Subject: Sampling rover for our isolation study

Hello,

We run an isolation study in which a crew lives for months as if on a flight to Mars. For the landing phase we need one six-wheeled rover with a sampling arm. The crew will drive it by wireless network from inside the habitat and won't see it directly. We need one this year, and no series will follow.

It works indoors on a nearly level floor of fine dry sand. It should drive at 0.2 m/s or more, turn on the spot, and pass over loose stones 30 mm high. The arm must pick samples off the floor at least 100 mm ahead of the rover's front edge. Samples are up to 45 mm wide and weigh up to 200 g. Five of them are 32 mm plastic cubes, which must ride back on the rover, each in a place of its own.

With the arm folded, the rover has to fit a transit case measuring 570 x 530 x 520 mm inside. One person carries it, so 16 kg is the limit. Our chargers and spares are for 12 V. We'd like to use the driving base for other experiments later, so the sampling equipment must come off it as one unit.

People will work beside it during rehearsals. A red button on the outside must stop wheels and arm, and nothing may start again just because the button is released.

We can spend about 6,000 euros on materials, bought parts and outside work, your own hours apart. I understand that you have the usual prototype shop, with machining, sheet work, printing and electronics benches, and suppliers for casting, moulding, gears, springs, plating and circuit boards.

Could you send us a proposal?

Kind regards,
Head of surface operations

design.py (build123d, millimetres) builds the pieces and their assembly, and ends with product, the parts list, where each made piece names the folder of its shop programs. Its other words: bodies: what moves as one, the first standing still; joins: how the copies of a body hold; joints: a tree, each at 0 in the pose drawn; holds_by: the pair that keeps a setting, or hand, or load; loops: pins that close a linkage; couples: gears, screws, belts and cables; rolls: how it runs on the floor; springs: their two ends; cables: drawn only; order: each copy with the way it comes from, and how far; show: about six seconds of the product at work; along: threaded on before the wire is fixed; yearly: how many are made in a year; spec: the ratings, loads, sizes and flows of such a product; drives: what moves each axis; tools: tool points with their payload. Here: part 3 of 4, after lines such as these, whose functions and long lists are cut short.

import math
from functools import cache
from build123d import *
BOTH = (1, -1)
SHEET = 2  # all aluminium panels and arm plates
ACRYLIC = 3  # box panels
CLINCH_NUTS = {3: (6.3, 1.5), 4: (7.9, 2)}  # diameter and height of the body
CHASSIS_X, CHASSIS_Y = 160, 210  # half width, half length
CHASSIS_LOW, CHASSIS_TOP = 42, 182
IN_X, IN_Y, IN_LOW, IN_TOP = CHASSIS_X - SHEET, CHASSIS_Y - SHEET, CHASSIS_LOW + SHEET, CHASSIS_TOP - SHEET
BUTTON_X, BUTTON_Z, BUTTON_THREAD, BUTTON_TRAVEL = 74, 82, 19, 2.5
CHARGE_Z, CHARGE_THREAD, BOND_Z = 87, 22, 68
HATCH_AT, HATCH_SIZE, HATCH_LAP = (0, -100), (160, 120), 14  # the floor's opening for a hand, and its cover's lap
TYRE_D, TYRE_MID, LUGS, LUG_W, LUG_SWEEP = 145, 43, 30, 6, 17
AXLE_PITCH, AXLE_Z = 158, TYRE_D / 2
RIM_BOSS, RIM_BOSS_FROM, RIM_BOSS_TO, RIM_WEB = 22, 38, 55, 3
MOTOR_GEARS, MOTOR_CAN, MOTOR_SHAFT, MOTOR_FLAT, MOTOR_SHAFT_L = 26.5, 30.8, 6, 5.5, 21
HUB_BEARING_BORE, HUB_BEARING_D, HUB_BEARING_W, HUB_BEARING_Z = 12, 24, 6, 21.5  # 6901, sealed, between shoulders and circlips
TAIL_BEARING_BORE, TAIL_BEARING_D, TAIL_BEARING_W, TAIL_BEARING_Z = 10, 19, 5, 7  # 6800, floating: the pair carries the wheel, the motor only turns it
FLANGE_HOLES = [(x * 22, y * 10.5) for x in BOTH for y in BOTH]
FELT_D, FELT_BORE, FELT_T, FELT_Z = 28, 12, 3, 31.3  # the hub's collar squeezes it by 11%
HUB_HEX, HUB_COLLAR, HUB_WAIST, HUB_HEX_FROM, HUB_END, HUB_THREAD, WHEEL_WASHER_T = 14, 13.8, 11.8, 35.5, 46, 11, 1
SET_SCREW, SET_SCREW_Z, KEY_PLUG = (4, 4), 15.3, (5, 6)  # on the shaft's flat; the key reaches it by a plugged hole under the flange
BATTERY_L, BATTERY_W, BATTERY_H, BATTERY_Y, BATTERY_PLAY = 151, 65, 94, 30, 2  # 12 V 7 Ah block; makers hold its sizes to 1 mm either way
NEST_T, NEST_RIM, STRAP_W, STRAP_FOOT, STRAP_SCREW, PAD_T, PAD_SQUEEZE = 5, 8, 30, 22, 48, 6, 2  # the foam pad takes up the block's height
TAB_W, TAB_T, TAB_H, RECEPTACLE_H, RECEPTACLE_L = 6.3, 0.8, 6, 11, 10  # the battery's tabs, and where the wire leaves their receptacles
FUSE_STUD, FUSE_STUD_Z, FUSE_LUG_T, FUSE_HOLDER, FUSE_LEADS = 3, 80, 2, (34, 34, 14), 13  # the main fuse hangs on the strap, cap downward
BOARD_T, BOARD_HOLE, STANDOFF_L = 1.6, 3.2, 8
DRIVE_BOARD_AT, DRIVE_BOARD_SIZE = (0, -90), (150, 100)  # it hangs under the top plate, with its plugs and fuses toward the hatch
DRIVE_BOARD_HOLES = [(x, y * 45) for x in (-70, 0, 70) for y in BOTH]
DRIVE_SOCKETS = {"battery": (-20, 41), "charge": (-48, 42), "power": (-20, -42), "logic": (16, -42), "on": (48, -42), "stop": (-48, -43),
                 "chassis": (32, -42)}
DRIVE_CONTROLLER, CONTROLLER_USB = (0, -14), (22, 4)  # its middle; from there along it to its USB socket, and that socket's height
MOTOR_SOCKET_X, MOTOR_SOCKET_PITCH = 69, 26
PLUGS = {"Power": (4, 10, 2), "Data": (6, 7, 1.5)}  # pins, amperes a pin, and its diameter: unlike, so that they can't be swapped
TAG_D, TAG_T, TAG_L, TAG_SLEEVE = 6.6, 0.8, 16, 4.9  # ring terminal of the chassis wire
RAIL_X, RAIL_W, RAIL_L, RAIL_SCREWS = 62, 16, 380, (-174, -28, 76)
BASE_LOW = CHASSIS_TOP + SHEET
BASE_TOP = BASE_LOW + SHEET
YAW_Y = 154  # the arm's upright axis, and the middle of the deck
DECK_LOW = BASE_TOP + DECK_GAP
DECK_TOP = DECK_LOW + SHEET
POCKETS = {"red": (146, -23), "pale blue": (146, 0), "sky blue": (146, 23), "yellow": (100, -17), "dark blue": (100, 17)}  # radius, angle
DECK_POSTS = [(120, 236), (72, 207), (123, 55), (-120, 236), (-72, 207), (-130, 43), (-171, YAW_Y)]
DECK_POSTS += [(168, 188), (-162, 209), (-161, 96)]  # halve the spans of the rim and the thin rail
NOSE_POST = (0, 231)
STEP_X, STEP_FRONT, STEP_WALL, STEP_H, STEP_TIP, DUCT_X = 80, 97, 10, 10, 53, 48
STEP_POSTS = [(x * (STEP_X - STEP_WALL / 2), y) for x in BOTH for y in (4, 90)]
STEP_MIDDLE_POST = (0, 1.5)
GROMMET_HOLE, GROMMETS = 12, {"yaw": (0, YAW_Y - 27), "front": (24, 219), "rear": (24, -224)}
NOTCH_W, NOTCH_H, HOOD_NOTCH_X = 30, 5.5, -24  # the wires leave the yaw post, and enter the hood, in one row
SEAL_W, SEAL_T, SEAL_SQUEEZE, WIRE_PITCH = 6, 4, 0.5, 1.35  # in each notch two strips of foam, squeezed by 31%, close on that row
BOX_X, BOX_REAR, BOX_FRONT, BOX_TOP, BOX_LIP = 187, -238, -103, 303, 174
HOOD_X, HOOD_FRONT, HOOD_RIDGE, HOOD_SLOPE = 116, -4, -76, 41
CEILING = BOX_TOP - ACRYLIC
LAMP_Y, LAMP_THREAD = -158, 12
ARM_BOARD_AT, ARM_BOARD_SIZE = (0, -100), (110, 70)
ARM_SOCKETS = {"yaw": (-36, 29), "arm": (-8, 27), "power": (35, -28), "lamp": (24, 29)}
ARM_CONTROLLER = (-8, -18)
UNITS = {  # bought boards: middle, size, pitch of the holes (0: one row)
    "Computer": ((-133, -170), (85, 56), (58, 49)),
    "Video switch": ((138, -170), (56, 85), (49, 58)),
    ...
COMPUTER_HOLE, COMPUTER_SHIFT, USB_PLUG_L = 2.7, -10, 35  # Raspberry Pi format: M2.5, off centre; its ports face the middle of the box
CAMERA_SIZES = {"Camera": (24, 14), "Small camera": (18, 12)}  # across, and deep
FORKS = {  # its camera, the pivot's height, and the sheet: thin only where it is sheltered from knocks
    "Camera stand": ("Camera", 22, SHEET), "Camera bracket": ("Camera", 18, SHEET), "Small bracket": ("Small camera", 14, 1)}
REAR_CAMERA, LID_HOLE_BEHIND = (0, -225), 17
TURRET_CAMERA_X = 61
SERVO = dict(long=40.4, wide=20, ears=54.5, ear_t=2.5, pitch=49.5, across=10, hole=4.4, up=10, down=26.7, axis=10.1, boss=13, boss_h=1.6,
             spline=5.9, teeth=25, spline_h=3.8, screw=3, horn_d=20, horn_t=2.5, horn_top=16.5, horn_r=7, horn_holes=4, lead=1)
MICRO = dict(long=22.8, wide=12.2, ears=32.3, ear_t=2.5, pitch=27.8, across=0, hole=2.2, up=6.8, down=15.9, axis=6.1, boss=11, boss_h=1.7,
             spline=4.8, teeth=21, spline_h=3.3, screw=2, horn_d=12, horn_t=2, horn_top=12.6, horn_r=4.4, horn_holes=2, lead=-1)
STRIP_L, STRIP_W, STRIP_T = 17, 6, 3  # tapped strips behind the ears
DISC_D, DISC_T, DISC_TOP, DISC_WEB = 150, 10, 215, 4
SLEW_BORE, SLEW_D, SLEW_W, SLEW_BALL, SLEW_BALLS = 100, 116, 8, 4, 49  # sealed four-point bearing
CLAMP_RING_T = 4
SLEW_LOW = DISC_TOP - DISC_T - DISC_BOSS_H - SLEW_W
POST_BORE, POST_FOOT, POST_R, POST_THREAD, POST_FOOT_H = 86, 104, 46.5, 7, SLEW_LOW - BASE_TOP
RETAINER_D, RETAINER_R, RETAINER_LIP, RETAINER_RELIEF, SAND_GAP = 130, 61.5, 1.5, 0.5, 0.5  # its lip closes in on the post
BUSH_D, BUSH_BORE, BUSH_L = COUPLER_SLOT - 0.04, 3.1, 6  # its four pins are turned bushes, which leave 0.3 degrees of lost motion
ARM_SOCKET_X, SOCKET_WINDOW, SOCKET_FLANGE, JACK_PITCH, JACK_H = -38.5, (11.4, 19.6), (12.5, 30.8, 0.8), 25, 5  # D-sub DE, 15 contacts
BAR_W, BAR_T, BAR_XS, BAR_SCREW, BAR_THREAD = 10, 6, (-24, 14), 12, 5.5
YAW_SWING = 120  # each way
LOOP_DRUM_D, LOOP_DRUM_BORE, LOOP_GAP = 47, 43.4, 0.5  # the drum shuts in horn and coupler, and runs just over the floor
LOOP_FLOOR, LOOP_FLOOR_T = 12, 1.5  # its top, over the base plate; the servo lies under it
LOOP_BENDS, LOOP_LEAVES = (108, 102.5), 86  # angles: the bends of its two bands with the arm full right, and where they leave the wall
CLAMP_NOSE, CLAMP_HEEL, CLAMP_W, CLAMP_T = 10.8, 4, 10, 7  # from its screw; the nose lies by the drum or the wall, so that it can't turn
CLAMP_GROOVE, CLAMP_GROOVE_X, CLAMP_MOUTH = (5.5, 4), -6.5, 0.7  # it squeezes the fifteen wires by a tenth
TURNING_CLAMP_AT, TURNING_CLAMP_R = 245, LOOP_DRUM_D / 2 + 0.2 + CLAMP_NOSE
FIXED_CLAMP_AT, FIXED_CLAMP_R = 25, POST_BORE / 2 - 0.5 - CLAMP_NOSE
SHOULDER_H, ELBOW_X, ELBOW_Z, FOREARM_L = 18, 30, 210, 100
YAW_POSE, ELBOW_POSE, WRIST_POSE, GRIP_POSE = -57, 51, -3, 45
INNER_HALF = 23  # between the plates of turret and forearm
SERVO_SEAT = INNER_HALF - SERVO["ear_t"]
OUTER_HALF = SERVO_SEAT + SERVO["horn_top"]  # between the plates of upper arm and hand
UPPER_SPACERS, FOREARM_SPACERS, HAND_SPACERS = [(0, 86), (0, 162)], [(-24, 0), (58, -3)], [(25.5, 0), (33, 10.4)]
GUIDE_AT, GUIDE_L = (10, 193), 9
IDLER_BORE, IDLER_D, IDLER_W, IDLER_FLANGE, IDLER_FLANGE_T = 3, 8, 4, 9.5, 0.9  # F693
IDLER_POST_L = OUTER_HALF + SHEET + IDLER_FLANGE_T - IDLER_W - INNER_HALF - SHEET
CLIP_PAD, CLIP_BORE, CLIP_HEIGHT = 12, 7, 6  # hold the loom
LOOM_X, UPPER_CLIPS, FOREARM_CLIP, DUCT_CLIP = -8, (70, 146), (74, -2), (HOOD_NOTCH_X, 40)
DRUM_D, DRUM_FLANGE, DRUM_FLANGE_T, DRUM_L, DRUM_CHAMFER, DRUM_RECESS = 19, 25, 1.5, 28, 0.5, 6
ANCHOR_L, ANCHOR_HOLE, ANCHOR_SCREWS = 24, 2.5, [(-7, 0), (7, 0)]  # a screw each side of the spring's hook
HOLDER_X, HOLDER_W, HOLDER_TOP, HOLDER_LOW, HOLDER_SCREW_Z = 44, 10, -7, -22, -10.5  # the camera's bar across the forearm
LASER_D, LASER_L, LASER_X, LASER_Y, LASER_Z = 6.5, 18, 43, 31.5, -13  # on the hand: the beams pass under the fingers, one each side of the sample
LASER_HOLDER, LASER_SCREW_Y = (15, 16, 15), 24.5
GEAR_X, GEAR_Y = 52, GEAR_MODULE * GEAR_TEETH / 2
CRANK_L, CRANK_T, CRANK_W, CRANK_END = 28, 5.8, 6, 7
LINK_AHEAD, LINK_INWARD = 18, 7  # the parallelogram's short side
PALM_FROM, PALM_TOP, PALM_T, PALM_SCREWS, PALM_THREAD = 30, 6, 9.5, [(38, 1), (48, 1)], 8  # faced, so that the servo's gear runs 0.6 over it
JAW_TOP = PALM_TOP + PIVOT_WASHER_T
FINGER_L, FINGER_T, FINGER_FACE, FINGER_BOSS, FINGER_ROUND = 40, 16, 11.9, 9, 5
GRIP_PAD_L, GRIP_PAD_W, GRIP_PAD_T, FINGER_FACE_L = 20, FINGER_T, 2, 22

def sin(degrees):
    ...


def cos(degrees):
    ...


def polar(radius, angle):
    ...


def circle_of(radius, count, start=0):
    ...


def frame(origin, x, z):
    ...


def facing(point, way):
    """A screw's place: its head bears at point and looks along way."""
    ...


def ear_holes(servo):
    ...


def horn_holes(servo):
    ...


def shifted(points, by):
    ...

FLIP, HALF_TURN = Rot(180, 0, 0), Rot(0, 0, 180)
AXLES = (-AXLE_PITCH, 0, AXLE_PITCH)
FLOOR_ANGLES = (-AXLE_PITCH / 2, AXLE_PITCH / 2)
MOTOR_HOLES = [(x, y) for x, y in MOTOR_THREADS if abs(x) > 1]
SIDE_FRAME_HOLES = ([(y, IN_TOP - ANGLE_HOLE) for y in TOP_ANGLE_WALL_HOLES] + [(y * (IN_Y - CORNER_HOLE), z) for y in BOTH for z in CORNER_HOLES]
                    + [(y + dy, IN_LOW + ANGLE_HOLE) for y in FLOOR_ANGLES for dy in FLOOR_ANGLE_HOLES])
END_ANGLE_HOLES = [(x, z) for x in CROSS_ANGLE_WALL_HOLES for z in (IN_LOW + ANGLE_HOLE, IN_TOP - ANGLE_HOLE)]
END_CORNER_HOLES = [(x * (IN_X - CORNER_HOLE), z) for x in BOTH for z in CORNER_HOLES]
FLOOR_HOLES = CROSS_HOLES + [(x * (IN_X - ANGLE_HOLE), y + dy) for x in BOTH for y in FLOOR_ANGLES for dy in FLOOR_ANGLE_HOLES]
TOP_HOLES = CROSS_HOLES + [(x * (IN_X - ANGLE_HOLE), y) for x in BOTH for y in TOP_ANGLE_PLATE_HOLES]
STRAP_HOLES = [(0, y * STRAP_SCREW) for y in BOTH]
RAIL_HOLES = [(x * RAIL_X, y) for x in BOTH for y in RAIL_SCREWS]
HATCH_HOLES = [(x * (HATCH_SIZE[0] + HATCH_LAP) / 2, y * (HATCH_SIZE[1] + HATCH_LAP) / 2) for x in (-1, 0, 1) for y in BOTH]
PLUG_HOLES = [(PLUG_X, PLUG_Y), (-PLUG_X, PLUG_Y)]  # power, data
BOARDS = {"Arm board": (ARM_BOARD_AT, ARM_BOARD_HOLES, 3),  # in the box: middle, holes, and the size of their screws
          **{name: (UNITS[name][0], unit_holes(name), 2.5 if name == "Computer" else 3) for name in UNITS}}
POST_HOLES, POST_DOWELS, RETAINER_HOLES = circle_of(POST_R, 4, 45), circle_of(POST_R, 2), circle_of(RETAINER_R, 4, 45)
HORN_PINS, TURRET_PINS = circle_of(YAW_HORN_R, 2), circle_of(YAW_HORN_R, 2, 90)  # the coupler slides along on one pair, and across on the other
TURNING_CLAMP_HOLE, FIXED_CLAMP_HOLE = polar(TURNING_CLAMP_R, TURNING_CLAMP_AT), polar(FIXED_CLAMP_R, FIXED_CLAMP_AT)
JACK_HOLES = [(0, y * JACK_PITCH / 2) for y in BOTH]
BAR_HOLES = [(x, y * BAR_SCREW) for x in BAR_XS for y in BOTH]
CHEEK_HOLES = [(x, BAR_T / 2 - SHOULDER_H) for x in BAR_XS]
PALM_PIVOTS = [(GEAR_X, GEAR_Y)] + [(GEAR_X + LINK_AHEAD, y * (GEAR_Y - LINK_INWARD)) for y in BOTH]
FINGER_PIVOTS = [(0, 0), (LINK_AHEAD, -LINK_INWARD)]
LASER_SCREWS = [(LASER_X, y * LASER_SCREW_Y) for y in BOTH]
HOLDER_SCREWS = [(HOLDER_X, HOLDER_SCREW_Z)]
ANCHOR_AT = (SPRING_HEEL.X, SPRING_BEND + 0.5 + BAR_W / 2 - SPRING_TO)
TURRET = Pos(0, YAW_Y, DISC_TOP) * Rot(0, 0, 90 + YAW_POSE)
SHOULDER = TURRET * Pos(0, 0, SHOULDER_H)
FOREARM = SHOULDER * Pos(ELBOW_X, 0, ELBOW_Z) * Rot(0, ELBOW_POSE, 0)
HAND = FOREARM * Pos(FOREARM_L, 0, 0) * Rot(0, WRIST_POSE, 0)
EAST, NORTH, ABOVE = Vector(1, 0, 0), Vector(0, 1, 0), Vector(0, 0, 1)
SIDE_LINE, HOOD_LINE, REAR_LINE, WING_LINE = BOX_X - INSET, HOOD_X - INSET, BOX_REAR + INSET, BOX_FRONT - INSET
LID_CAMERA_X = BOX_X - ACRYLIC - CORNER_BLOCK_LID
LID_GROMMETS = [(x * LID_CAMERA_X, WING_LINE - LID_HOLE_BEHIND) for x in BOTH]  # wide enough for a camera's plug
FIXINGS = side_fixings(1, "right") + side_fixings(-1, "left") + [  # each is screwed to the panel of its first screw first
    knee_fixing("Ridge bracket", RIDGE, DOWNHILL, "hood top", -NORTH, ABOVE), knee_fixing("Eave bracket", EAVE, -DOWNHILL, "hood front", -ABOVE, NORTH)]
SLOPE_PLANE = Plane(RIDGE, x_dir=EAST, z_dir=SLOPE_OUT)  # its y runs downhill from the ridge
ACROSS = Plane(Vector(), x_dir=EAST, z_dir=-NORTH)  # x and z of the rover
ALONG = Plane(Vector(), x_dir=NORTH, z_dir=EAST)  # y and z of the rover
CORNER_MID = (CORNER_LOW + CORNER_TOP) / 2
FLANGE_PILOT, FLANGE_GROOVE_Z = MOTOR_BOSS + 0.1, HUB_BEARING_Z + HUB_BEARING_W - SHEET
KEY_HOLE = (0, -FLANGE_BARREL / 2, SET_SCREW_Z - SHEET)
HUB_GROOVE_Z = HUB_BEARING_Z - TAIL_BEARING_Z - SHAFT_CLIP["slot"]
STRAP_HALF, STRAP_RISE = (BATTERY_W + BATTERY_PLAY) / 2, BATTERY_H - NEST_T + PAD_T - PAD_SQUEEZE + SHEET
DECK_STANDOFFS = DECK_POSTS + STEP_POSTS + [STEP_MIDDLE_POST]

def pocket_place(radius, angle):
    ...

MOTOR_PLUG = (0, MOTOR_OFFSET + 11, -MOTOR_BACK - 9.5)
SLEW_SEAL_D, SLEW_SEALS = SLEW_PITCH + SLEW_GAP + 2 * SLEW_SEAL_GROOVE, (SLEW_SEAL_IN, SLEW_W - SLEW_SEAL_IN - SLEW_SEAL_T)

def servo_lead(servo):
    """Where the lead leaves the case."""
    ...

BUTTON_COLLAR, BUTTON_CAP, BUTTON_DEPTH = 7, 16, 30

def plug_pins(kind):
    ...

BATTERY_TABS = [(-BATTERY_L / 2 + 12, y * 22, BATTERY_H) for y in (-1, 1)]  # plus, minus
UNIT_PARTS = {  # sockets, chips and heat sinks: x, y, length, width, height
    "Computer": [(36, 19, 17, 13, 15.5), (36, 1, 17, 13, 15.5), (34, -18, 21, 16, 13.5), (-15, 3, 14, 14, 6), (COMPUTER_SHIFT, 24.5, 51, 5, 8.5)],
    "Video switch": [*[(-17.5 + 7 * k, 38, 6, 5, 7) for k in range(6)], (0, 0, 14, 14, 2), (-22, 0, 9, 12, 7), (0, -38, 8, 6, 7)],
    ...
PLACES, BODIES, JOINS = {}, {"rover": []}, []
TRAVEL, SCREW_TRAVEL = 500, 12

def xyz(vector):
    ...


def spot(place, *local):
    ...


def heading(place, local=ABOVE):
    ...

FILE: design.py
def fit(piece, body, *places):
    """Enters copies of a piece on a body, and gives their names."""
    known = PLACES.setdefault(piece, [])
    names = [f"{piece}-{len(known) + k + 1}" for k in range(len(places))]
    known.extend(places)
    BODIES.setdefault(body, []).extend(names)
    return names


def last(piece):
    return f"{piece}-{len(PLACES[piece])}"


def step(names, way=None):
    if way is None:
        return [{"put": names}]
    screw = "screw m" in names[0].lower()
    return [{"put": names, "from": xyz(way), "travel": SCREW_TRAVEL + int(names[0].split("x")[1].split("-")[0]) if screw else TRAVEL}]


def first(piece, body, place):
    return step(fit(piece, body, place))


def put(piece, body, places, side=1, join=None):
    """Copies that come along their own z, from above or (side -1) from below; join is (to which copy, how)."""
    ways = {}
    for place in places:
        ways.setdefault(tuple(xyz(heading(place) * side)), []).extend(fit(piece, body, place))
    if join:
        JOINS.extend([name, *join] for names in ways.values() for name in names)
    return [move for way, names in ways.items() for move in step(names, way)]


def screws(size, body, base, points, height, side=1, kind="Screw"):
    """Screws whose heads bear at that height over base, and look along its z or (side -1) against it."""
    return put(f"{kind} {size}", body, [base * Pos(x, y, height) * (Pos() if side > 0 else FLIP) for x, y in points])


def group(name, steps, way):
    return [{"group": name, "steps": steps}] + step(["@" + name], way)


def across(link, right, along=0, up=0):
    """A place on a link whose x runs along the link, y up and z to the right."""
    return link * Plane.XZ.location * Pos(along, up, right)


def into_corner(origin, x, y):
    return frame(origin, x, x.cross(y))


def wheel_name(side, axle):
    return f"{('rear', 'middle', 'front')[AXLES.index(axle)]} {'right' if side > 0 else 'left'} wheel"


HALVES = {1: Pos(), -1: HALF_TURN}
WHEELS = {wheel_name(side, axle): frame((side * IN_X, axle, AXLE_Z), NORTH * side, EAST * side) for side in BOTH for axle in AXLES}
REAR_FACE = Pos(0, -CHASSIS_Y, 0) * ACROSS.location
BUTTONS = {"Power button": REAR_FACE * Pos(-BUTTON_X, BUTTON_Z), "Stop button": REAR_FACE * Pos(BUTTON_X, BUTTON_Z)}
BOND_TAG = REAR_FACE * Pos(0, BOND_Z, -SHEET - CLINCH_NUTS[3][1]) * FLIP
DRIVE_BOARD = Pos(*DRIVE_BOARD_AT, CHASSIS_TOP - STANDOFF_L) * Rot(0, 180, 0)
BOARD_LEVEL = BASE_LOW + STANDOFF_L
BATTERY = Pos(0, BATTERY_Y, IN_LOW)
MAIN_FUSE = BATTERY * Pos(0, -STRAP_HALF - SHEET, NEST_T + FUSE_STUD_Z) * ACROSS.location


def wheel_drive(wheel):
    place, out = WHEELS[wheel], heading(WHEELS[wheel])
    steps = step(fit("Gear motor", "rover", place) + fit("Gear motor shaft", wheel, place * HALF_TURN), -out)  # its flat toward the key's hole
    steps += screws("M3x5", "rover", place, MOTOR_HOLES, SHEET)
    hub = first("Hub", wheel, place * Pos(0, 0, TAIL_BEARING_Z))
    for bearing, z in (("Hub bearing", HUB_BEARING_Z), ("Tail bearing", TAIL_BEARING_Z)):  # each is pressed on by its inner ring
        hub += step(fit(f"{bearing} outer ring", "rover", place * Pos(0, 0, z)) + fit(f"{bearing} inner ring", wheel, place * Pos(0, 0, z)), -out)
        JOINS.append([last("Hub"), last(f"{bearing} inner ring"), "press"])
        if bearing == "Hub bearing":
            hub += put("Shaft circlip", wheel, [place * Pos(0, 0, TAIL_BEARING_Z + HUB_GROOVE_Z)], -1, (last("Hub"), "snap"))
    flange = first("Bearing flange", "rover", place * Pos(0, 0, SHEET)) + group(f"{wheel} hub", hub, out)
    flange += put("Bore circlip", "rover", [place * Pos(0, 0, SHEET + FLANGE_GROOVE_Z)], join=(last("Bearing flange"), "snap"))
    flange += put("Felt ring", "rover", [place * Pos(0, 0, FELT_Z)], join=(last("Bearing flange"), "glue"))
    steps += group(f"{wheel} flange", flange, out) + screws("M3x8", "rover", place, FLANGE_HOLES, 0, -1)
    steps += put("Set screw M4x4", wheel, [place * facing((0, MOTOR_SHAFT / 2 - MOTOR_FLAT - SET_SCREW[1], SET_SCREW_Z), -NORTH)])
    return steps + put("Set screw M5x6", "rover", [place * Pos(0, 0, SHEET) * facing(KEY_HOLE, -NORTH)])


def chassis_side(side):
    half, out = HALVES[side], EAST * side
    wall = half * Pos(IN_X, 0, 0) * ALONG.location
    steps = first("Side wall", "rover", wall)
    angles = fit("Top angle", "rover", half * into_corner((IN_X, 0, IN_TOP), -ABOVE, -EAST))
    angles += fit("Floor angle", "rover", *[half * into_corner((IN_X, y, IN_LOW), ABOVE, -EAST) for y in FLOOR_ANGLES])
    angles += fit("Corner angle", "rover", half * into_corner((IN_X, IN_Y, CORNER_MID), -EAST, -NORTH), half * into_corner((IN_X, -IN_Y, CORNER_MID), NORTH, -EAST))
    steps += step(angles, -out) + screws("M3x6", "rover", wall, SIDE_FRAME_HOLES, SHEET)
    for axle in AXLES:
        steps += wheel_drive(wheel_name(side, axle))
    return group(f"{'right' if side > 0 else 'left'} side", steps, out)

def chassis_end(piece, half):
    face = half * REAR_FACE
    steps = first(piece, "rover", face * Pos(0, 0, -SHEET))
    steps += step(fit("Cross angle", "rover", half * into_corner((0, -IN_Y, IN_LOW), ABOVE, NORTH), half * into_corner((0, -IN_Y, IN_TOP), -ABOVE, NORTH)), -heading(face))
    steps += screws("M3x6", "rover", face, END_ANGLE_HOLES, 0)
    if piece == "Rear wall":
        inside = Pos(0, 0, -SHEET) * FLIP
        for button, place in BUTTONS.items():
            steps += step(fit(button, "rover", place) + fit(f"{button} cap", button.lower(), place), -NORTH) + put("Button nut", "rover", [place * inside])
        steps += put("Clinch nut M3", "rover", [face * Pos(0, BOND_Z) * inside], join=("Rear wall-1", "press")) + screws("M3x8", "rover", face, [(0, BOND_Z)], 0)
        steps += put("Ring terminal", "rover", [BOND_TAG]) + put("Nut M3", "rover", [BOND_TAG * Pos(0, 0, TAG_T)])
        steps += put("Charging socket", "rover", [face * Pos(0, CHARGE_Z)]) + put("Charging socket nut", "rover", [face * Pos(0, CHARGE_Z) * inside])
    return group(piece.lower(), steps, heading(face)) + screws("M3x6", "rover", face, END_CORNER_HOLES, 0)


def chassis():
    steps = first("Floor", "rover", Pos(0, 0, CHASSIS_LOW))
    hatch = Pos(*HATCH_AT, CHASSIS_LOW - SHEET)
    steps += put("Clinch nut M3", "rover", [hatch * Pos(x, y, 2 * SHEET) for x, y in HATCH_HOLES], join=("Floor-1", "press"))
    steps += put("Battery nest", "rover", [BATTERY]) + put("Battery", "rover", [BATTERY])
    strap = first("Battery strap", "rover", BATTERY * Pos(0, 0, NEST_T))
    strap += put("Clinch nut M4", "rover", [BATTERY * Pos(x, y, NEST_T + SHEET) for x, y in STRAP_HOLES], join=("Battery strap-1", "press"))
    strap += put("Battery pad", "rover", [BATTERY * Pos(0, 0, BATTERY_H - PAD_SQUEEZE)], -1, ("Battery strap-1", "glue"))
    strap += [{"put": fit("Stud M3x8", "rover", MAIN_FUSE * Pos(0, 0, -SHEET)), "path": [xyz(NORTH * SCREW_TRAVEL), xyz(EAST * TRAVEL)]}]
    JOINS.append(["Stud M3x8-1", "Battery strap-1", "press"])
    strap += put("Fuse holder", "rover", [MAIN_FUSE]) + put("Nut M3", "rover", [MAIN_FUSE * Pos(0, 0, FUSE_LUG_T)])
    steps += group("strap", strap, ABOVE) + screws("M4x12", "rover", BATTERY, STRAP_HOLES, -SHEET, -1)
    steps += put("Tab receptacle", "rover", [BATTERY * Pos(*tab) for tab in BATTERY_TABS], join=("Battery-1", "press"))
    steps += chassis_side(1) + chassis_side(-1) + chassis_end("Rear wall", HALVES[1]) + chassis_end("Front wall", HALVES[-1])
    steps += screws("M3x6", "rover", Pos(), FLOOR_HOLES, CHASSIS_LOW, -1)
    top = first("Top plate", "rover", Pos(0, 0, IN_TOP))
    top += put("Clinch nut M4", "rover", [Pos(x, y, IN_TOP) * FLIP for x, y in RAIL_HOLES], join=("Top plate-1", "press"))
    top += put("Clinch standoff", "rover", [DRIVE_BOARD * Pos(x, y, -STANDOFF_L) for x, y in DRIVE_BOARD_HOLES], -1, ("Top plate-1", "press"))
    for kind, (x, y) in zip(PLUGS, PLUG_HOLES):
        top += put(f"{kind} socket", "rover", [Pos(x, y, IN_TOP)], -1)
    top += put("Module socket nut", "rover", [Pos(x, y, CHASSIS_TOP) for x, y in PLUG_HOLES])
    top += put("Drive board", "rover", [DRIVE_BOARD]) + screws("M3x6", "rover", DRIVE_BOARD, DRIVE_BOARD_HOLES, BOARD_T)
    steps += group("top plate", top, ABOVE) + screws("M3x6", "rover", Pos(), TOP_HOLES, CHASSIS_TOP)
    steps += put("Hatch cover", "rover", [hatch], -1) + screws("M3x8", "rover", hatch, HATCH_HOLES, 0, -1)
    for wheel, place in WHEELS.items():
        middle = place * Pos(0, 0, TYRE_MID)
        tread = middle if "right" in wheel else middle * Rot(0, 180, 0)  # the chevrons point forward on both sides
        steps += step(fit("Rim", wheel, place) + fit("Tyre", wheel, tread) + fit("Tyre foam", wheel, middle), heading(place))
        steps += put("Washer M5", wheel, [place * Pos(0, 0, HUB_END + RIM_WEB)]) + screws("M5x12", wheel, place, [(0, 0)], HUB_END + RIM_WEB + WHEEL_WASHER_T)
    return steps


CAMERAS = {}


def camera(name, body, fork, foot, screw, tilt):
    """A camera in its fork, whose foot stands on z = 0 and which looks along y; tilt turns it away from the foot."""
    kind, height, sheet = FORKS[fork]
    pivot, (width, depth) = foot * Pos(0, 0, height), CAMERA_SIZES[kind]
    CAMERAS[name] = pivot * Rot(tilt, 0, 0), width, depth
    steps = put(fork, body, [foot]) + screws(screw, body, foot, [(0, 0)], sheet) + step(fit(kind, body, CAMERAS[name][0]), heading(foot))
    return steps + put(f"Screw M2x{sheet + 3}", body, [pivot * facing((x * (width / 2 + sheet), 0, 0), EAST * x) for x in BOTH])


SERVOS = {}


def servo_in_plate(joint, kind, place, body, moved, horn_place, hanging=False):
    """A servo whose ears are clamped to a plate by tapped strips; it hangs through the plate, or lies behind it."""
    SERVOS[joint] = place
    steps = step(fit(kind, body, place) + fit(f"{kind} output", moved, horn_place), heading(place) * (1 if hanging else -1))
    level = -SHEET if hanging else 0
    steps += put("Clamp strip", body, [place * Pos(x, 0, level - STRIP_T) for x in sorted({x for x, _ in ear_holes(SERVO)})], -1)
    steps += screws("M3x8", body, place, ear_holes(SERVO), level + SERVO["ear_t"] + SHEET, kind="Black screw")
    steps += put("Yaw horn" if joint == "yaw" else f"{kind} horn", moved, [horn_place])
    return steps if joint == "shoulder" else steps + screws("M3x5", moved, place, [(0, 0)], SERVO["horn_top"], kind="Black screw")


def fixings_on(panel):
    """The blocks that are first screwed to a panel, with these screws."""
    steps = []
    for piece, place, its_screws in FIXINGS:
        if its_screws[0][0] == panel:
            steps += step(fit(piece, "rover", place), -its_screws[0][2])
    return steps + panel_screws(panel, True)


def panel_screws(panel, own):
    """A panel's screws into its own blocks, or into those of the panels before it."""
    steps = []
    for size, bracket in (("M3x8", False), ("M3x6", True)):
        steps += put(f"Screw {size}", "rover", [facing(point, way) for piece, _, its_screws in FIXINGS if its_screws[0][0] != "lid camera"
                                                for name, point, way in its_screws
                                                if name == panel and (its_screws[0][0] == panel) == own and ("bracket" in piece) == bracket])
    return steps


ARM_SOCKET, WELL = TURRET * Pos(ARM_SOCKET_X, 0, 0), Pos(0, YAW_Y, BASE_TOP)
TURNING_CLAMP = TURRET * Pos(*TURNING_CLAMP_HOLE, -DISC_WEB) * Rot(0, 0, TURNING_CLAMP_AT) * FLIP
FIXED_CLAMP = WELL * Pos(*FIXED_CLAMP_HOLE, LOOP_FLOOR - LOOP_FLOOR_T) * Rot(0, 0, FIXED_CLAMP_AT + 180) * FLIP
NOTCHES = {"Yaw post-1": WELL * Pos(0, -POST_R, NOTCH_H / 2),  # where the two seals meet
           "Hood front-1": Pos(HOOD_NOTCH_X, HOOD_FRONT - ACRYLIC / 2, BASE_TOP + NOTCH_H / 2)}


def upper_seal(wall):
    return put("Wire seal", "rover", [NOTCHES[wall]], -1, (wall, "glue"))


def trunk_clamp(name, body, place, wall, screw):
    """A clamp with its insert, under a wall of that thickness."""
    steps = first("Trunk clamp", body, place) + put("Insert M3", body, [place * FLIP], join=(last("Trunk clamp"), "press"))
    return group(name, steps, -ABOVE) + screws(screw, body, place, [(0, 0)], -wall, -1)


def drive_bushes(face, pins):
    return put("Drive bush", "turret", [face * Pos(x, y) for x, y in pins]) + screws("M3x10", "turret", face, pins, BUSH_L)


def yaw_bearing():
    """The post, with the bearing's inner ring clamped on it, in the retainer."""
    seat = Pos(0, YAW_Y, SLEW_LOW)
    post = first("Yaw post", "rover", WELL)
    post += put("Dowel", "rover", [WELL * Pos(x, y, -SHEET) for x, y in POST_DOWELS], -1, ("Yaw post-1", "press"))
    post += upper_seal("Yaw post-1") + trunk_clamp("fixed clamp", "rover", FIXED_CLAMP, LOOP_FLOOR_T, "M3x6")
    seals = fit("Yaw bearing seal", "turret", *[seat * Pos(0, 0, z) for z in SLEW_SEALS])
    post += step(fit("Yaw bearing outer ring", "turret", seat) + fit("Yaw bearing inner ring", "rover", seat) + fit("Yaw bearing balls", "rover", seat) + seals, ABOVE)
    post += put("Clamp ring", "rover", [seat * Pos(0, 0, SLEW_W)]) + screws("M3x10", "rover", seat, POST_HOLES, SLEW_W + CLAMP_RING_T)
    under = TURRET * Pos(0, 0, SLEW_LOW - DISC_TOP - RETAINER_LIP)
    steps = first("Bearing retainer", "turret", under) + group("yaw post", post, ABOVE)
    return group("yaw bearing", steps, -ABOVE) + screws("M3x16", "turret", under, RETAINER_HOLES, 0, -1)


def turntable():
    steps = first("Turntable", "turret", TURRET) + put("Arm socket", "turret", [ARM_SOCKET])
    steps += put("Jack post", "turret", [ARM_SOCKET * Pos(x, y, SOCKET_FLANGE[2]) for x, y in JACK_HOLES])
    steps += put("Nut M3", "turret", [ARM_SOCKET * Pos(x, y, -DISC_WEB) * FLIP for x, y in JACK_HOLES])
    steps += put("Turret bar", "turret", [TURRET * Pos(x, 0, BAR_T / 2) for x in BAR_XS]) + screws("M3x10", "turret", TURRET, BAR_HOLES, -DISC_WEB, -1)
    steps += drive_bushes(TURRET * Pos(0, 0, -DISC_WEB) * FLIP, TURRET_PINS) + trunk_clamp("turning clamp", "turret", TURNING_CLAMP, DISC_WEB, "M3x10")
    return group("turntable", steps + yaw_bearing(), ABOVE)


STANDOFFS = {3: "Clinch standoff", 2.5: "Computer standoff"}


def module():
    on_base = Pos(0, 0, BASE_TOP)
    steps = first("Base plate", "rover", Pos(0, 0, BASE_LOW))
    for middle, its_holes, size in BOARDS.values():
        steps += put(STANDOFFS[size], "rover", [Pos(x, y, BASE_LOW) for x, y in shifted(its_holes, middle)], -1, ("Base plate-1", "press"))
    steps += put("Clinch nut M3", "rover", [on_base * Pos(*REAR_CAMERA)], join=("Base plate-1", "press"))
    steps += put("Grommet", "rover", [Pos(x, y, BASE_LOW) for x, y in GROMMETS.values()], join=("Base plate-1", "snap"))
    steps += put("Cable clip", "rover", [on_base * Pos(*DUCT_CLIP)], join=("Base plate-1", "glue"))
    steps += put("Wire seal", "rover", [notch * Pos(0, 0, -SEAL_T) for notch in NOTCHES.values()], join=("Base plate-1", "glue"))
    horn = TURRET * Pos(0, 0, BASE_TOP - DISC_TOP)
    steps += servo_in_plate("yaw", "Servo", WELL * Rot(0, 0, -90), "rover", "turret", horn, hanging=True)
    steps += drive_bushes(horn * Pos(0, 0, SERVO["horn_top"]), HORN_PINS)
    steps += put("Deck standoff", "rover", [on_base * Pos(*post) for post in DECK_STANDOFFS + [NOSE_POST]])
    steps += screws("M3x6", "rover", on_base, DECK_STANDOFFS, -SHEET, -1) + fixings_on("base")
    steps += camera("front", "rover", "Camera bracket", Pos(*NOSE_POST, BASE_LOW) * Rot(0, 180, 0), "M3x8", 20)
    steps += camera("rear", "rover", "Small bracket", Pos(*REAR_CAMERA, BASE_LOW) * FLIP, "M3x6", 25)
    steps += put("Deck plate", "rover", [Pos(0, 0, DECK_LOW)]) + screws("M3x6", "rover", Pos(), DECK_POSTS + [NOSE_POST], DECK_TOP)
    steps += put("Yaw coupler", "turret", [horn * Pos(0, 0, SERVO["horn_top"])]) + turntable() + screws("M3x8", "rover", WELL, POST_HOLES, -SHEET, -1)
    for name, (middle, its_holes, size) in BOARDS.items():
        steps += put(name, "rover", [Pos(*middle, BOARD_LEVEL)]) + screws(f"M{size}x6", "rover", Pos(*middle, BOARD_LEVEL), its_holes, BOARD_T)
    gasket = put("Window gasket", "rover", [Pos(0, YAW_Y, CHASSIS_TOP)], join=("Top plate-1", "glue"))
    steps = gasket + put("Mounting rail", "rover", [Pos(x * RAIL_X, 0, CHASSIS_TOP) for x in BOTH]) + group("module", steps, ABOVE)
    steps += screws("M4x10", "rover", on_base, RAIL_HOLES, 0)
    for kind, (x, y) in zip(PLUGS, PLUG_HOLES):
        steps += put(f"{kind} plug", "rover", [Pos(x, y, IN_TOP + 1)])
    steps += step(fit("Step wall", "rover", Pos(0, 0, DECK_TOP), Pos(0, 0, DECK_TOP + STEP_H) * Rot(0, 180, 0)), ABOVE)
    steps += put("Step spacer", "rover", [Pos(*STEP_MIDDLE_POST, DECK_TOP)]) + put("Step cover", "rover", [Pos(0, 0, DECK_TOP + STEP_H)])
    return steps + screws("M3x20", "rover", Pos(), STEP_POSTS + [STEP_MIDDLE_POST], DECK_TOP + STEP_H + ACRYLIC)


def saddle(joint, body):
    """The saddle behind a joint's servo, with its insert."""
    place = SERVOS[joint] * Pos(0, 0, -SERVO_SEAT - INNER_HALF)
    steps = first("Servo saddle", body, place) + put("Insert M3", body, [place * FLIP], join=(last("Servo saddle"), "press"))
    return group(f"{joint} saddle", steps, -heading(place))


def left_outer_plate(piece, body, link, joints, clips=()):
    """The plate that runs on the idler bearings; joints gives the inner link's body for each axis."""
    steps, plate = [], first(piece, body, across(link, -OUTER_HALF - SHEET))
    plate += put("Cable clip", body, [across(link, -OUTER_HALF, LOOM_X, up) for up in clips], join=(last(piece), "glue"))
    for axis, inner in joints.items():
        steps += put("Idler post", inner, [across(link, -INNER_HALF - SHEET, *axis) * FLIP])
        seat = across(link, -INNER_HALF - SHEET - IDLER_POST_L, *axis) * FLIP
        plate += step(fit("Idler bearing outer ring", body, seat) + fit("Idler bearing inner ring", inner, seat), heading(seat))
        JOINS.append([last("Idler bearing outer ring"), last(piece), "press"])
    steps += group(piece.lower(), plate, heading(link, NORTH))
    for axis, inner in joints.items():
        steps += screws("M3x25", inner, across(link, 0), [axis], -OUTER_HALF - SHEET - IDLER_FLANGE_T, -1)
    return steps


CRANKS = {side: HAND * Pos(GEAR_X, side * GEAR_Y, JAW_TOP + 0.1) * Rot(0, 0, side * GRIP_POSE) for side in BOTH}
LINKS = {side: HAND * Pos(GEAR_X + LINK_AHEAD, side * (GEAR_Y - LINK_INWARD), JAW_TOP + 0.1) * Rot(0, 0, side * GRIP_POSE) for side in BOTH}
JAWS = {1: "left", -1: "right"}
LASERS = {side: HAND * facing((LASER_X - LASER_L / 2, side * LASER_Y, LASER_Z), EAST) for side in BOTH}


def gripper():
    steps = first("Palm", "hand", HAND * Pos(0, 0, PALM_TOP - PALM_T))
    steps += put("Insert M3", "hand", [HAND * Pos(x, y, PALM_TOP) for x, y in PALM_PIVOTS], join=("Palm-1", "press"))
    place = SERVOS["gripper"] = HAND * Pos(GEAR_X, -GEAR_Y, PALM_TOP - PALM_T - MICRO["ear_t"])
    horn = place * Rot(0, 0, -GRIP_POSE)
    steps += step(fit("Gripper servo", "hand", place) + fit("Gripper servo output", "right crank", horn), -heading(HAND))
    steps += screws("M2x8", "hand", place, ear_holes(MICRO), 0, -1)
    steps += put("Gripper servo horn", "right crank", [horn]) + screws("M2x4", "right crank", place, [(0, 0)], MICRO["horn_top"])
    steps += put("Washer M3", "hand", [HAND * Pos(x, y, PALM_TOP) for x, y in PALM_PIVOTS])
    for side, jaw in JAWS.items():
        steps += put("Gear crank", f"{jaw} crank", [CRANKS[side]]) + put("Finger link", f"{jaw} link", [LINKS[side]])
    steps += screws("M2x8", "right crank", CRANKS[-1], horn_holes(MICRO), CRANK_T)
    steps += put("Shoulder screw", "hand", [HAND * Pos(x, y, JAW_TOP) for x, y in PALM_PIVOTS])
    for side, jaw in JAWS.items():
        knuckle = HAND * Pos(GEAR_X + CRANK_L * cos(GRIP_POSE), side * (GEAR_Y + CRANK_L * sin(GRIP_POSE)), JAW_TOP)
        place = knuckle * Pos(0, 0, -FINGER_T / 2) * (Pos() if side > 0 else FLIP)
        pivots = [knuckle * Pos(x, side * y) for x, y in FINGER_PIVOTS]
        finger = first("Finger", f"{jaw} finger", place) + put("Insert M3", f"{jaw} finger", pivots, join=(last("Finger"), "press"))
        finger += put("Grip pad", f"{jaw} finger", [place * frame((FINGER_L - GRIP_PAD_L / 2, -FINGER_FACE, 0), EAST, -NORTH)], join=(last("Finger"), "glue"))
        steps += group(f"{jaw} finger", finger, -heading(HAND)) + put("Shoulder screw", f"{jaw} finger", pivots)
    for side, jaw in JAWS.items():  # each laser is aimed while its glue sets
        holder = first("Laser holder", "hand", HAND * Pos(LASER_X, side * OUTER_HALF, PALM_TOP - PALM_T) * HALVES[side])
        steps += group(f"{jaw} laser", holder + put("Laser", "hand", [LASERS[side]], join=(last("Laser holder"), "glue")), -heading(HAND))
    return steps + screws("M3x20", "hand", HAND, LASER_SCREWS, PALM_TOP - PALM_T - LASER_HOLDER[2], -1)


def hand():
    link, right = across(HAND, 0), -heading(HAND, NORTH)
    steps = gripper() + put("Right hand plate", "hand", [across(HAND, OUTER_HALF)]) + screws("M3x8", "hand", link, PALM_SCREWS, OUTER_HALF + SHEET, 1, "Black screw")
    steps += put("Long spacer", "hand", [across(HAND, -OUTER_HALF, *at) for at in HAND_SPACERS], -1) + screws("M4x10", "hand", link, HAND_SPACERS, OUTER_HALF + SHEET)
    steps = [{"group": "hand", "steps": steps}, {"put": ["@hand"], "path": [xyz(right * 2), xyz(heading(HAND, EAST) * TRAVEL)]}]
    steps += screws("M3x5", "hand", link, horn_holes(SERVO), OUTER_HALF + SHEET) + left_outer_plate("Left hand plate", "hand", HAND, {(0, 0): "forearm"})
    steps += screws("M3x8", "hand", link, PALM_SCREWS, -OUTER_HALF - SHEET, -1, "Black screw")
    return steps + screws("M4x10", "hand", link, HAND_SPACERS, -OUTER_HALF - SHEET, -1)


def forearm():
    link, left = across(FOREARM, 0), heading(FOREARM, NORTH)
    steps = first("Right forearm plate", "forearm", across(FOREARM, INNER_HALF))
    steps += servo_in_plate("elbow", "Servo", across(FOREARM, SERVO_SEAT) * HALF_TURN, "forearm", "upper arm", across(SHOULDER, SERVO_SEAT, ELBOW_X, ELBOW_Z))
    steps += servo_in_plate("wrist", "Servo", across(FOREARM, SERVO_SEAT, FOREARM_L), "forearm", "hand", across(HAND, SERVO_SEAT))
    holder = first("Camera holder", "forearm", FOREARM * Pos(HOLDER_X, 0, 0))
    holder += camera("forearm", "forearm", "Small bracket", FOREARM * Pos(HOLDER_X, 0, HOLDER_TOP) * Rot(0, 0, 90), "M3x8", 90)  # looks ahead when stowed
    steps += group("camera holder", holder, left) + put("Short spacer", "forearm", [across(FOREARM, -INNER_HALF, *at) for at in FOREARM_SPACERS], -1)
    for side in BOTH:
        if side < 0:
            steps += saddle("elbow", "forearm") + saddle("wrist", "forearm") + put("Left forearm plate", "forearm", [across(FOREARM, -INNER_HALF - SHEET)], -1)
        steps += screws("M3x8", "forearm", link, HOLDER_SCREWS, side * (INNER_HALF + SHEET), side, "Black screw")
        steps += screws("M4x10", "forearm", link, FOREARM_SPACERS, side * (INNER_HALF + SHEET), side)
    clip = across(FOREARM, -INNER_HALF - SHEET, *FOREARM_CLIP) * FLIP * Rot(0, 0, 90)
    steps += put("Cable clip", "forearm", [clip], join=("Left forearm plate-1", "glue"))
    return group("forearm", steps + hand(), left)


def arm():
    link, right, outside = across(SHOULDER, 0), -heading(SHOULDER, NORTH), OUTER_HALF + SHEET
    cheek = first("Right cheek", "turret", across(SHOULDER, INNER_HALF))
    cheek += servo_in_plate("shoulder", "Shoulder servo", across(SHOULDER, SERVO_SEAT), "turret", "upper arm", across(SHOULDER, SERVO_SEAT))
    steps = camera("turret", "turret", "Small bracket", TURRET * Pos(TURRET_CAMERA_X, 0, 0) * Rot(0, 0, -90), "M3x6", 25)
    steps += group("right cheek", cheek, ABOVE) + screws("M3x6", "turret", link, CHEEK_HOLES, INNER_HALF + SHEET) + saddle("shoulder", "turret")
    steps += put("Left cheek", "turret", [across(SHOULDER, -INNER_HALF - SHEET)], -1) + screws("M3x6", "turret", link, CHEEK_HOLES, -INNER_HALF - SHEET, -1)
    steps += put("Right upper arm plate", "upper arm", [across(SHOULDER, OUTER_HALF)]) + screws("M3x5", "upper arm", link, horn_holes(SERVO), outside)
    steps += forearm() + screws("M3x5", "upper arm", link, shifted(horn_holes(SERVO), (ELBOW_X, ELBOW_Z)), outside)
    steps += put("Long spacer", "upper arm", [across(SHOULDER, -OUTER_HALF, *at) for at in UPPER_SPACERS], -1)
    steps += put("Wire guide", "upper arm", [across(SHOULDER, OUTER_HALF - GUIDE_L, *GUIDE_AT)], -1)
    steps += screws("M4x10", "upper arm", link, UPPER_SPACERS + [GUIDE_AT], outside)
    steps += put("Wire guide", "upper arm", [across(SHOULDER, -OUTER_HALF, *GUIDE_AT)], -1)
    steps += left_outer_plate("Left upper arm plate", "upper arm", SHOULDER, {(0, 0): "turret", (ELBOW_X, ELBOW_Z): "forearm"}, UPPER_CLIPS)
    steps += screws("M4x10", "upper arm", link, UPPER_SPACERS + [GUIDE_AT], -outside, -1)
    anchor = TURRET * Pos(*ANCHOR_AT)
    steps += put("Spring anchor", "turret", [anchor]) + screws("M3x12", "turret", anchor, ANCHOR_SCREWS, BAR_T) + put("Shoulder spring", "turret", [link])
    steps += put("Spring drum", "upper arm", [across(SHOULDER, outside)]) + screws("M3x30", "upper arm", link, [(0, 0)], outside + DRUM_L - DRUM_RECESS)
    return steps + put("Arm plug", "turret", [ARM_SOCKET * Pos(0, 0, SOCKET_FLANGE[2] + JACK_H)])


LAMP = Pos(0, LAMP_Y, BOX_TOP)


def lid_fittings():
    """What comes off with the lid: the lamp, and both cameras on their stands and corner blocks, so that they keep their aim."""
    steps = put("Lamp", "rover", [LAMP]) + put("Lamp nut", "rover", [LAMP * Pos(0, 0, -ACRYLIC) * FLIP])
    steps += put("Lid grommet", "rover", [Pos(x, y, CEILING) for x, y in LID_GROMMETS], join=("Lid-1", "snap")) + fixings_on("lid camera")
    for side, name in ((1, "right"), (-1, "left")):
        steps += camera(name, "rover", "Camera stand", Pos(side * LID_CAMERA_X, WING_LINE, BOX_TOP), "M3x10", -15)
    return steps


def box():
    def both(piece, name, place, mirrored, way):
        return [(piece, f"right {name}", place, way), (piece, f"left {name}", mirrored, Vector(-way.X, way.Y, way.Z))]

    panels = [("Box rear", "box rear", Pos(0, BOX_REAR + ACRYLIC, 0) * ACROSS.location, -NORTH),
              *both("Hood side", "hood side", Pos(HOOD_X - ACRYLIC, 0, 0) * ALONG.location, Pos(-HOOD_X, 0, 0) * ALONG.location, ABOVE),
              *both("Box wing", "wing", Pos(0, BOX_FRONT, 0) * ACROSS.location, Pos(0, BOX_FRONT - ACRYLIC, 0) * HALF_TURN * ACROSS.location, ABOVE),
              *both("Box side", "box side", Pos(BOX_X - ACRYLIC, 0, 0) * ALONG.location, Pos(-BOX_X, 0, 0) * ALONG.location, EAST),
              ("Hood front", "hood front", Pos(0, HOOD_FRONT, 0) * ACROSS.location, ABOVE),
              ("Hood slope", "slope", SLOPE_PLANE.location, ABOVE), ("Hood top", "hood top", Pos(0, 0, CEILING), ABOVE), ("Lid", "lid", Pos(0, 0, CEILING), ABOVE)]
    steps = []
    for piece, panel, place, way in panels:
        names, fitted = fit(piece, "rover", place), fixings_on(panel)
        if piece == "Lid":
            fitted = lid_fittings()
        if piece == "Hood front":
            fitted += upper_seal("Hood front-1")
        steps += (group(panel, step(names) + fitted, way) if fitted else step(names, way)) + panel_screws(panel, False)
    return steps + put("Screw M3x8", "rover", [facing(point, way) for *_, (own, *others) in FIXINGS if own[0] == "lid camera" for _, point, way in others])


def cubes():
    return [move for colour, pocket in POCKETS.items()
            for move in put(f"{colour.capitalize()} cube", "rover", [Pos(0, 0, BASE_TOP) * pocket_place(*pocket)], join=("Base plate-1", "rests"))]


ORDER = chassis() + module() + cubes() + arm() + box()

# ======== Cables

BEND = 4  # radius of a cable's bends, in diameters
WIRES = {0.14: 1.1, 0.25: 1.2, 0.34: 1.3, 0.5: 1.8, 1.25: 2.3, 1.5: 2.5, 2.5: 3.4, 4: 4}  # mm2, and the diameter over the insulation
SERVO_LEAD, SERVO_PAIR = (WIRES[0.34], ("black", "red", "white")), (WIRES[0.34], ("black", "red"))
CAMERA_LEAD, LASER_LEAD, TWO_CAMERAS = [(WIRES[0.14], ("black", "red") + ("yellow",) * pictures) for pictures in (1, 0, 2)]
USB_D = 3


def on_bodies(way):
    """Each point of a way is a place on the rover, or (body, place)."""
    return [(point[0], Vector(point[1])) if len(tuple(point)) == 2 else ("rover", Vector(point)) for point in way]


def cable(d, colour, *way):
    """A cable along straight runs with round bends."""
    way = on_bodies(way)
    runs = [after[1] - before[1] for before, after in zip(way, way[1:])]
    cuts = [0] + [BEND * d * math.tan(math.radians(before.get_angle(after)) / 2) for before, after in zip(runs, runs[1:])] + [0]
    room = [min(1, 0.98 * run.length / (cuts[k] + cuts[k + 1] + 1e-6)) for k, run in enumerate(runs)]
    through = [[way[0][0], xyz(way[0][1]), xyz(runs[0].normalized())]]
    for k, (body, corner) in enumerate(way[1:-1], 1):
        for run, side in ((runs[k - 1].normalized(), -1), (runs[k].normalized(), 1)):
            through.append([body, xyz(corner + run * (side * cuts[k] * min(room[k - 1], room[k]))), xyz(run)])
    return {"d": d, "finish": f"{colour} plastic", "through": through + [[way[-1][0], xyz(way[-1][1]), xyz(runs[-1].normalized())]]}


def beside(way, offset):
    """The same way, moved aside by offset in a plane that is slanted to all three axes."""
    return [(body, point + Plane(Vector(), z_dir=(1, 1, 1)).from_local_coords(offset)) for body, point in on_bodies(way)]


def lead(cores, way, onward=lambda k: []):
    """A lead of thin single wires, one of each colour; onward gives each one's own way from there."""
    d, colours = cores
    return [cable(d, colour, *beside(way, offset), *onward(k)) for k, (colour, offset) in enumerate(zip(colours, circle_of(0.65 * d, len(colours))))]


def at_height(point, z):
    return Vector(point.X, point.Y, z)


def hop(d, colour, start, end, z):
    """Up from one socket, across at that height, and down into another."""
    return cable(d, colour, start, at_height(start, z), at_height(end, z), end)


SOCKET_H, VH_PITCH = 7, 3.96  # where a wire leaves its plug, over the board; between the pins of a JST VH


def on_drive_board(socket, aside=0):
    return spot(DRIVE_BOARD, DRIVE_SOCKETS[socket][0] + aside, DRIVE_SOCKETS[socket][1], BOARD_T + SOCKET_H)


def on_arm_board(socket, aside=0):
    return Vector(*ARM_BOARD_AT, BOARD_LEVEL + BOARD_T + SOCKET_H) + Vector(*ARM_SOCKETS[socket]) + EAST * aside


def on_unit(name, part, aside=0):
    x, y, *_, height = UNIT_PARTS[name][part]
    return Vector(*UNITS[name][0], BOARD_LEVEL + BOARD_T + height) + Vector(x, y + aside)

def usb_plug(mouth):
    """The straight run of a USB plug, which leaves its socket toward +x."""
    return [mouth, mouth + EAST * (USB_PLUG_L + BEND * USB_D)]


def computer_port(stack, upper):
    _, _, long, _, height = UNIT_PARTS["Computer"][stack]
    return usb_plug(on_unit("Computer", stack) + Vector(long / 2, 0, -height * (0.25 if upper else 0.75)))


POLES = ((-1, "red"), (1, "black"))
UNDER_BOARD = 132  # the level at which the leads cross to the drive board's sockets


def chassis_cables():
    plus, minus = [spot(BATTERY, x, y - RECEPTACLE_L, z + RECEPTACLE_H) for x, y, z in BATTERY_TABS]
    fuse_in, fuse_out = [spot(MAIN_FUSE, x * FUSE_HOLDER[0] / 2, -FUSE_LEADS, FUSE_HOLDER[2] / 2) for x in (-1, 1)]
    feed, back = on_drive_board("battery", -3.6), on_drive_board("battery", 3.6)
    cables = [cable(WIRES[4], "red", plus, plus - NORTH * 24, fuse_in - EAST * 30, fuse_in),
              cable(WIRES[4], "red", fuse_out, fuse_out + EAST * 34, feed + Vector(28, -8, -62), at_height(feed, UNDER_BOARD - 6), feed),
              cable(WIRES[4], "black", minus, minus - NORTH * 12, (-40, 0, minus.Z), (-30, -30, UNDER_BOARD - 12), at_height(back, UNDER_BOARD - 12), back)]
    for pole, colour in POLES:
        for k, (socket, tag) in enumerate((("on", spot(BUTTONS["Power button"], pole * 4.75, 0, -BUTTON_DEPTH - 7)), ("charge", spot(REAR_FACE, pole * 5, CHARGE_Z, -34)),
                                           ("stop", spot(BUTTONS["Stop button"], pole * 4.75, 0, -BUTTON_DEPTH - 7)))):
            end, z = on_drive_board(socket, -pole * (1.25 if socket == "stop" else 2)), UNDER_BOARD - 16 * (k % 2)
            cables.append(cable(WIRES[0.25 if socket == "stop" else 0.5], colour, tag, tag + NORTH * 10, at_height(tag + NORTH * 10, z), at_height(end, z), end))
    power, data = [[Vector(x + dx, y + dy, IN_TOP - 13.5) for dx, dy in plug_pins(kind)] for kind, (x, y) in zip(PLUGS, PLUG_HOLES)]
    for k, cup in enumerate(sorted(power, key=lambda cup: -round(cup.X))):
        cables.append(hop(WIRES[1.25], POLES[k // 2][1], cup, on_drive_board("power", (k - 1.5) * VH_PITCH), UNDER_BOARD + 4 * (k % 2)))
    for (pole, colour), cup in zip(POLES, (data[4], data[0])):
        cables.append(hop(WIRES[0.5], colour, cup, on_drive_board("logic", pole * VH_PITCH), UNDER_BOARD + 14))
    mouth, behind = [spot(DRIVE_BOARD, *point) for point in usb_plug(Vector(*DRIVE_CONTROLLER, BOARD_T + CONTROLLER_USB[1]) + EAST * CONTROLLER_USB[0])]
    cables.append(cable(USB_D, "grey", data[-1], at_height(data[-1], UNDER_BOARD + 7), at_height(behind + EAST * 6, UNDER_BOARD + 7), behind + EAST * 6, mouth))
    for wheel, place in WHEELS.items():
        plug, row = spot(place, *MOTOR_PLUG), place.position.Y / AXLE_PITCH
        side = math.copysign(1, plug.X)
        end = spot(DRIVE_BOARD, -side * MOTOR_SOCKET_X, row * MOTOR_SOCKET_PITCH, BOARD_T + SOCKET_H)
        lane, z = side * (BATTERY_L / 2 + 3.5), 121 + 5 * row
        cables.append(cable(3, "grey", plug, (lane, plug.Y, plug.Z), (lane, plug.Y, z), (lane, (end.Y + min(plug.Y, -20)) / 2, z), at_height(end, z), end))
    tag, end = spot(BOND_TAG, TAG_L, 0, TAG_SLEEVE / 2 - 0.3), on_drive_board("chassis")
    rise = tag + heading(BOND_TAG, EAST) * 28
    return cables + [cable(WIRES[2.5], "green", tag, rise, at_height(rise, UNDER_BOARD - 8), at_height(end, UNDER_BOARD - 8), end)]


PAST_WING, HOOD_Z = Vector(75, -116), 226
VIDEO_INPUTS = ("turret", "forearm", "front", "rear", "left", "right")


def video_input(name):
    end = on_unit("Video switch", VIDEO_INPUTS.index(name))
    return [at_height(end, HOOD_Z + 3 * VIDEO_INPUTS.index(name)), end]


def camera_back(name, behind=0):
    place, _, depth = CAMERAS[name]
    return spot(place, 0, -depth / 2 - behind, 0)


TRUNK = [(d, colour) for d, colours in (SERVO_LEAD, SERVO_PAIR, SERVO_PAIR, SERVO_PAIR, LASER_LEAD, TWO_CAMERAS) for colour in colours]
TRUNK_SOCKETS = ["arm"] * 11 + ["turret"] * 3 + ["forearm"]  # the two cameras share their supply
POST_WIRES, HOOD_WIRES = 3 + len(TRUNK), 6 + len(TRUNK)  # from the left: the yaw servo's three, the trunk, and the front camera's three


def in_row(k, count, x, *ys):
    """A wire's place, among those that lie side by side about x, halfway up a notch."""
    return [Vector(x + (k - (count - 1) / 2) * WIRE_PITCH, y, BASE_TOP + NOTCH_H / 2) for y in ys]


def to_the_box(k, socket, aside):
    """Along the duct, through its clip and the hood's seal, to a socket on the arm board or the video switch."""
    x, z = polar(0.6 * math.sqrt(k + 0.5), 137.5 * k)
    way = [(DUCT_CLIP[0] + x, DUCT_CLIP[1] + y, BASE_TOP + CLIP_HEIGHT + z) for y in (10, -10)] + in_row(k, HOOD_WIRES, HOOD_NOTCH_X, 8, -20)
    if socket in ARM_SOCKETS:
        end = on_arm_board(socket, aside * WIRE_PITCH)
        return way + [(end.X, -52, HOOD_Z - 10), at_height(end, HOOD_Z - 10), end]
    over, end = [point + EAST * (aside * WIRE_PITCH) for point in video_input(socket)]
    return way + [(way[-1].X + 20, -46, over.Z), at_height(PAST_WING + EAST * (aside * WIRE_PITCH), over.Z), over, end]


def out_of_the_post(k):
    return in_row(k, POST_WIRES, 0, YAW_Y - POST_BORE / 2 + 7, YAW_Y - POST_FOOT / 2 - 8)


def module_cables():
    cables = []
    power, data = [Vector(x, y, IN_TOP + 46) for x, y in PLUG_HOLES]
    for pole, colour in POLES:
        cables += [hop(WIRES[1.5], colour, power + Vector(pole * 2, y * 2), on_unit("Servo converter", 1, y * 1.5) + EAST * pole * 2.5, 246 + 2 * y) for y in BOTH]
        cables += [hop(WIRES[0.5], colour, data + Vector(pole * 2, -3), on_unit("Logic converter", 2, pole * 2.5), 240),
                   hop(WIRES[2.5], colour, on_unit("Servo converter", 2, pole * 3), on_arm_board("power", pole * 2.5), 226),
                   hop(WIRES[0.34], colour, on_unit("Logic converter", 1, pole - 2.5), on_unit("Computer", 4, -pole * 1.25) - EAST * 22, 224),
                   hop(WIRES[0.34], colour, on_unit("Logic converter", 1, pole + 2.5), on_unit("Video switch", 8, pole * 1.25), 256)]
        top, end = spot(LAMP, pole * 2.5, 0, -20), on_arm_board("lamp", pole * 1.25)
        slack = [top + Vector(0, y, z) for y, z in ((0, -20), (-38, -20), (-38, -32), (38, -32))]  # the lid's leads let it be lifted, and then unplugged
        cables.append(cable(WIRES[0.14], colour, top, *slack, end + ABOVE * 25, end))
    for stack, end, z in ((1, data + NORTH, 268), (0, on_unit("Video switch", 7), 274)):
        port = computer_port(stack, True)
        cables.append(cable(USB_D, "grey", *port, at_height(port[1], z), at_height(end, z), end))
    port, end = computer_port(1, False), on_unit("Radio", 1)
    cables.append(cable(USB_D, "grey", *port, port[1] + Vector(0, 8, 36), at_height(end, 238), end))
    port, mouth = computer_port(0, False), Vector(*ARM_BOARD_AT, BOARD_LEVEL + BOARD_T + CONTROLLER_USB[1]) + Vector(*ARM_CONTROLLER) - EAST * CONTROLLER_USB[0]
    behind = mouth - EAST * USB_PLUG_L
    cables.append(cable(USB_D, "grey", *port, port[1] + Vector(0, 10, 30), behind + ABOVE * 28, behind, mouth))
    for name, (x, y) in zip(("right", "left"), LID_GROMMETS):
        over, end = video_input(name)
        slack = [(x, y, CEILING - 20), (x, y - 80, CEILING - 20), (x, y - 80, over.Z), (x, y - 20, over.Z)]
        cables += lead(CAMERA_LEAD, [camera_back(name), (x, y, camera_back(name, 10).Z), *slack, over, end])
    side, grommet = spot(CAMERAS["rear"][0], CAMERAS["rear"][1] / 2, 0, 7), Vector(*GROMMETS["rear"])
    cables += lead(CAMERA_LEAD, [side, at_height(grommet, side.Z), at_height(grommet, video_input("rear")[0].Z), *video_input("rear")])
    back, grommet = camera_back("front", 8), Vector(*GROMMETS["front"])
    round_post = [spot(WELL, *polar(POST_FOOT / 2 + 5, angle), NOTCH_H / 2) for angle in range(30, -90, -30)]
    cables += lead(CAMERA_LEAD, [camera_back("front"), back, at_height(grommet, back.Z), at_height(grommet, BASE_TOP + 7), *round_post],
                   lambda k: to_the_box(POST_WIRES + k, "front", k - 1))
    start, grommet = spot(SERVOS["yaw"], *servo_lead(SERVO)), Vector(*GROMMETS["yaw"])
    return cables + lead(SERVO_LEAD, [start, at_height(grommet, start.Z), at_height(grommet, BASE_TOP + 7.5)],
                         lambda k: out_of_the_post(k) + to_the_box(k, "yaw", k - 1))


def on(body, link, *points):
    return [(body, spot(link, *point)) for point in points]


def corners_round(centre, radius, start, end, count):
    """The corners of straight runs that touch an arc."""
    each = (end - start) / count
    return shifted([polar(radius / cos(each / 2), start + (k + 0.5) * each) for k in range(count)], centre)


def loop_way(band, z):
    """Round the drum, through the rolling bend of 7.8 or 9.1 radius, and back along the post's wall; the bend follows the turret at 3/8 of its speed."""
    off = (band + 0.5) * WIRES[0.34]
    near, far = LOOP_DRUM_D / 2 + off, POST_BORE / 2 - off
    bend = LOOP_BENDS[band] + (YAW_POSE + YAW_SWING) * near / (near + far)
    on_drum = corners_round((0, 0), near, 90 + YAW_POSE + TURNING_CLAMP_AT + 45, bend + 360, 8)
    in_bend = corners_round(polar((near + far) / 2, bend), (far - near) / 2, bend + 180, bend, 4)
    on_wall = [polar(far, bend + (LOOP_LEAVES - bend) * k / 4) for k in (1, 2, 3, 4)]
    return on("turret", WELL, *[(x, y, z) for x, y in on_drum[:3]]) + on("rover", WELL, *[(x, y, z) for x, y in on_drum[3:] + in_bend + on_wall])


def in_groove(aside, up):
    return [(CLAMP_GROOVE_X + aside, y * (CLAMP_W / 2 + 3), CLAMP_GROOVE[1] - up) for y in BOTH]
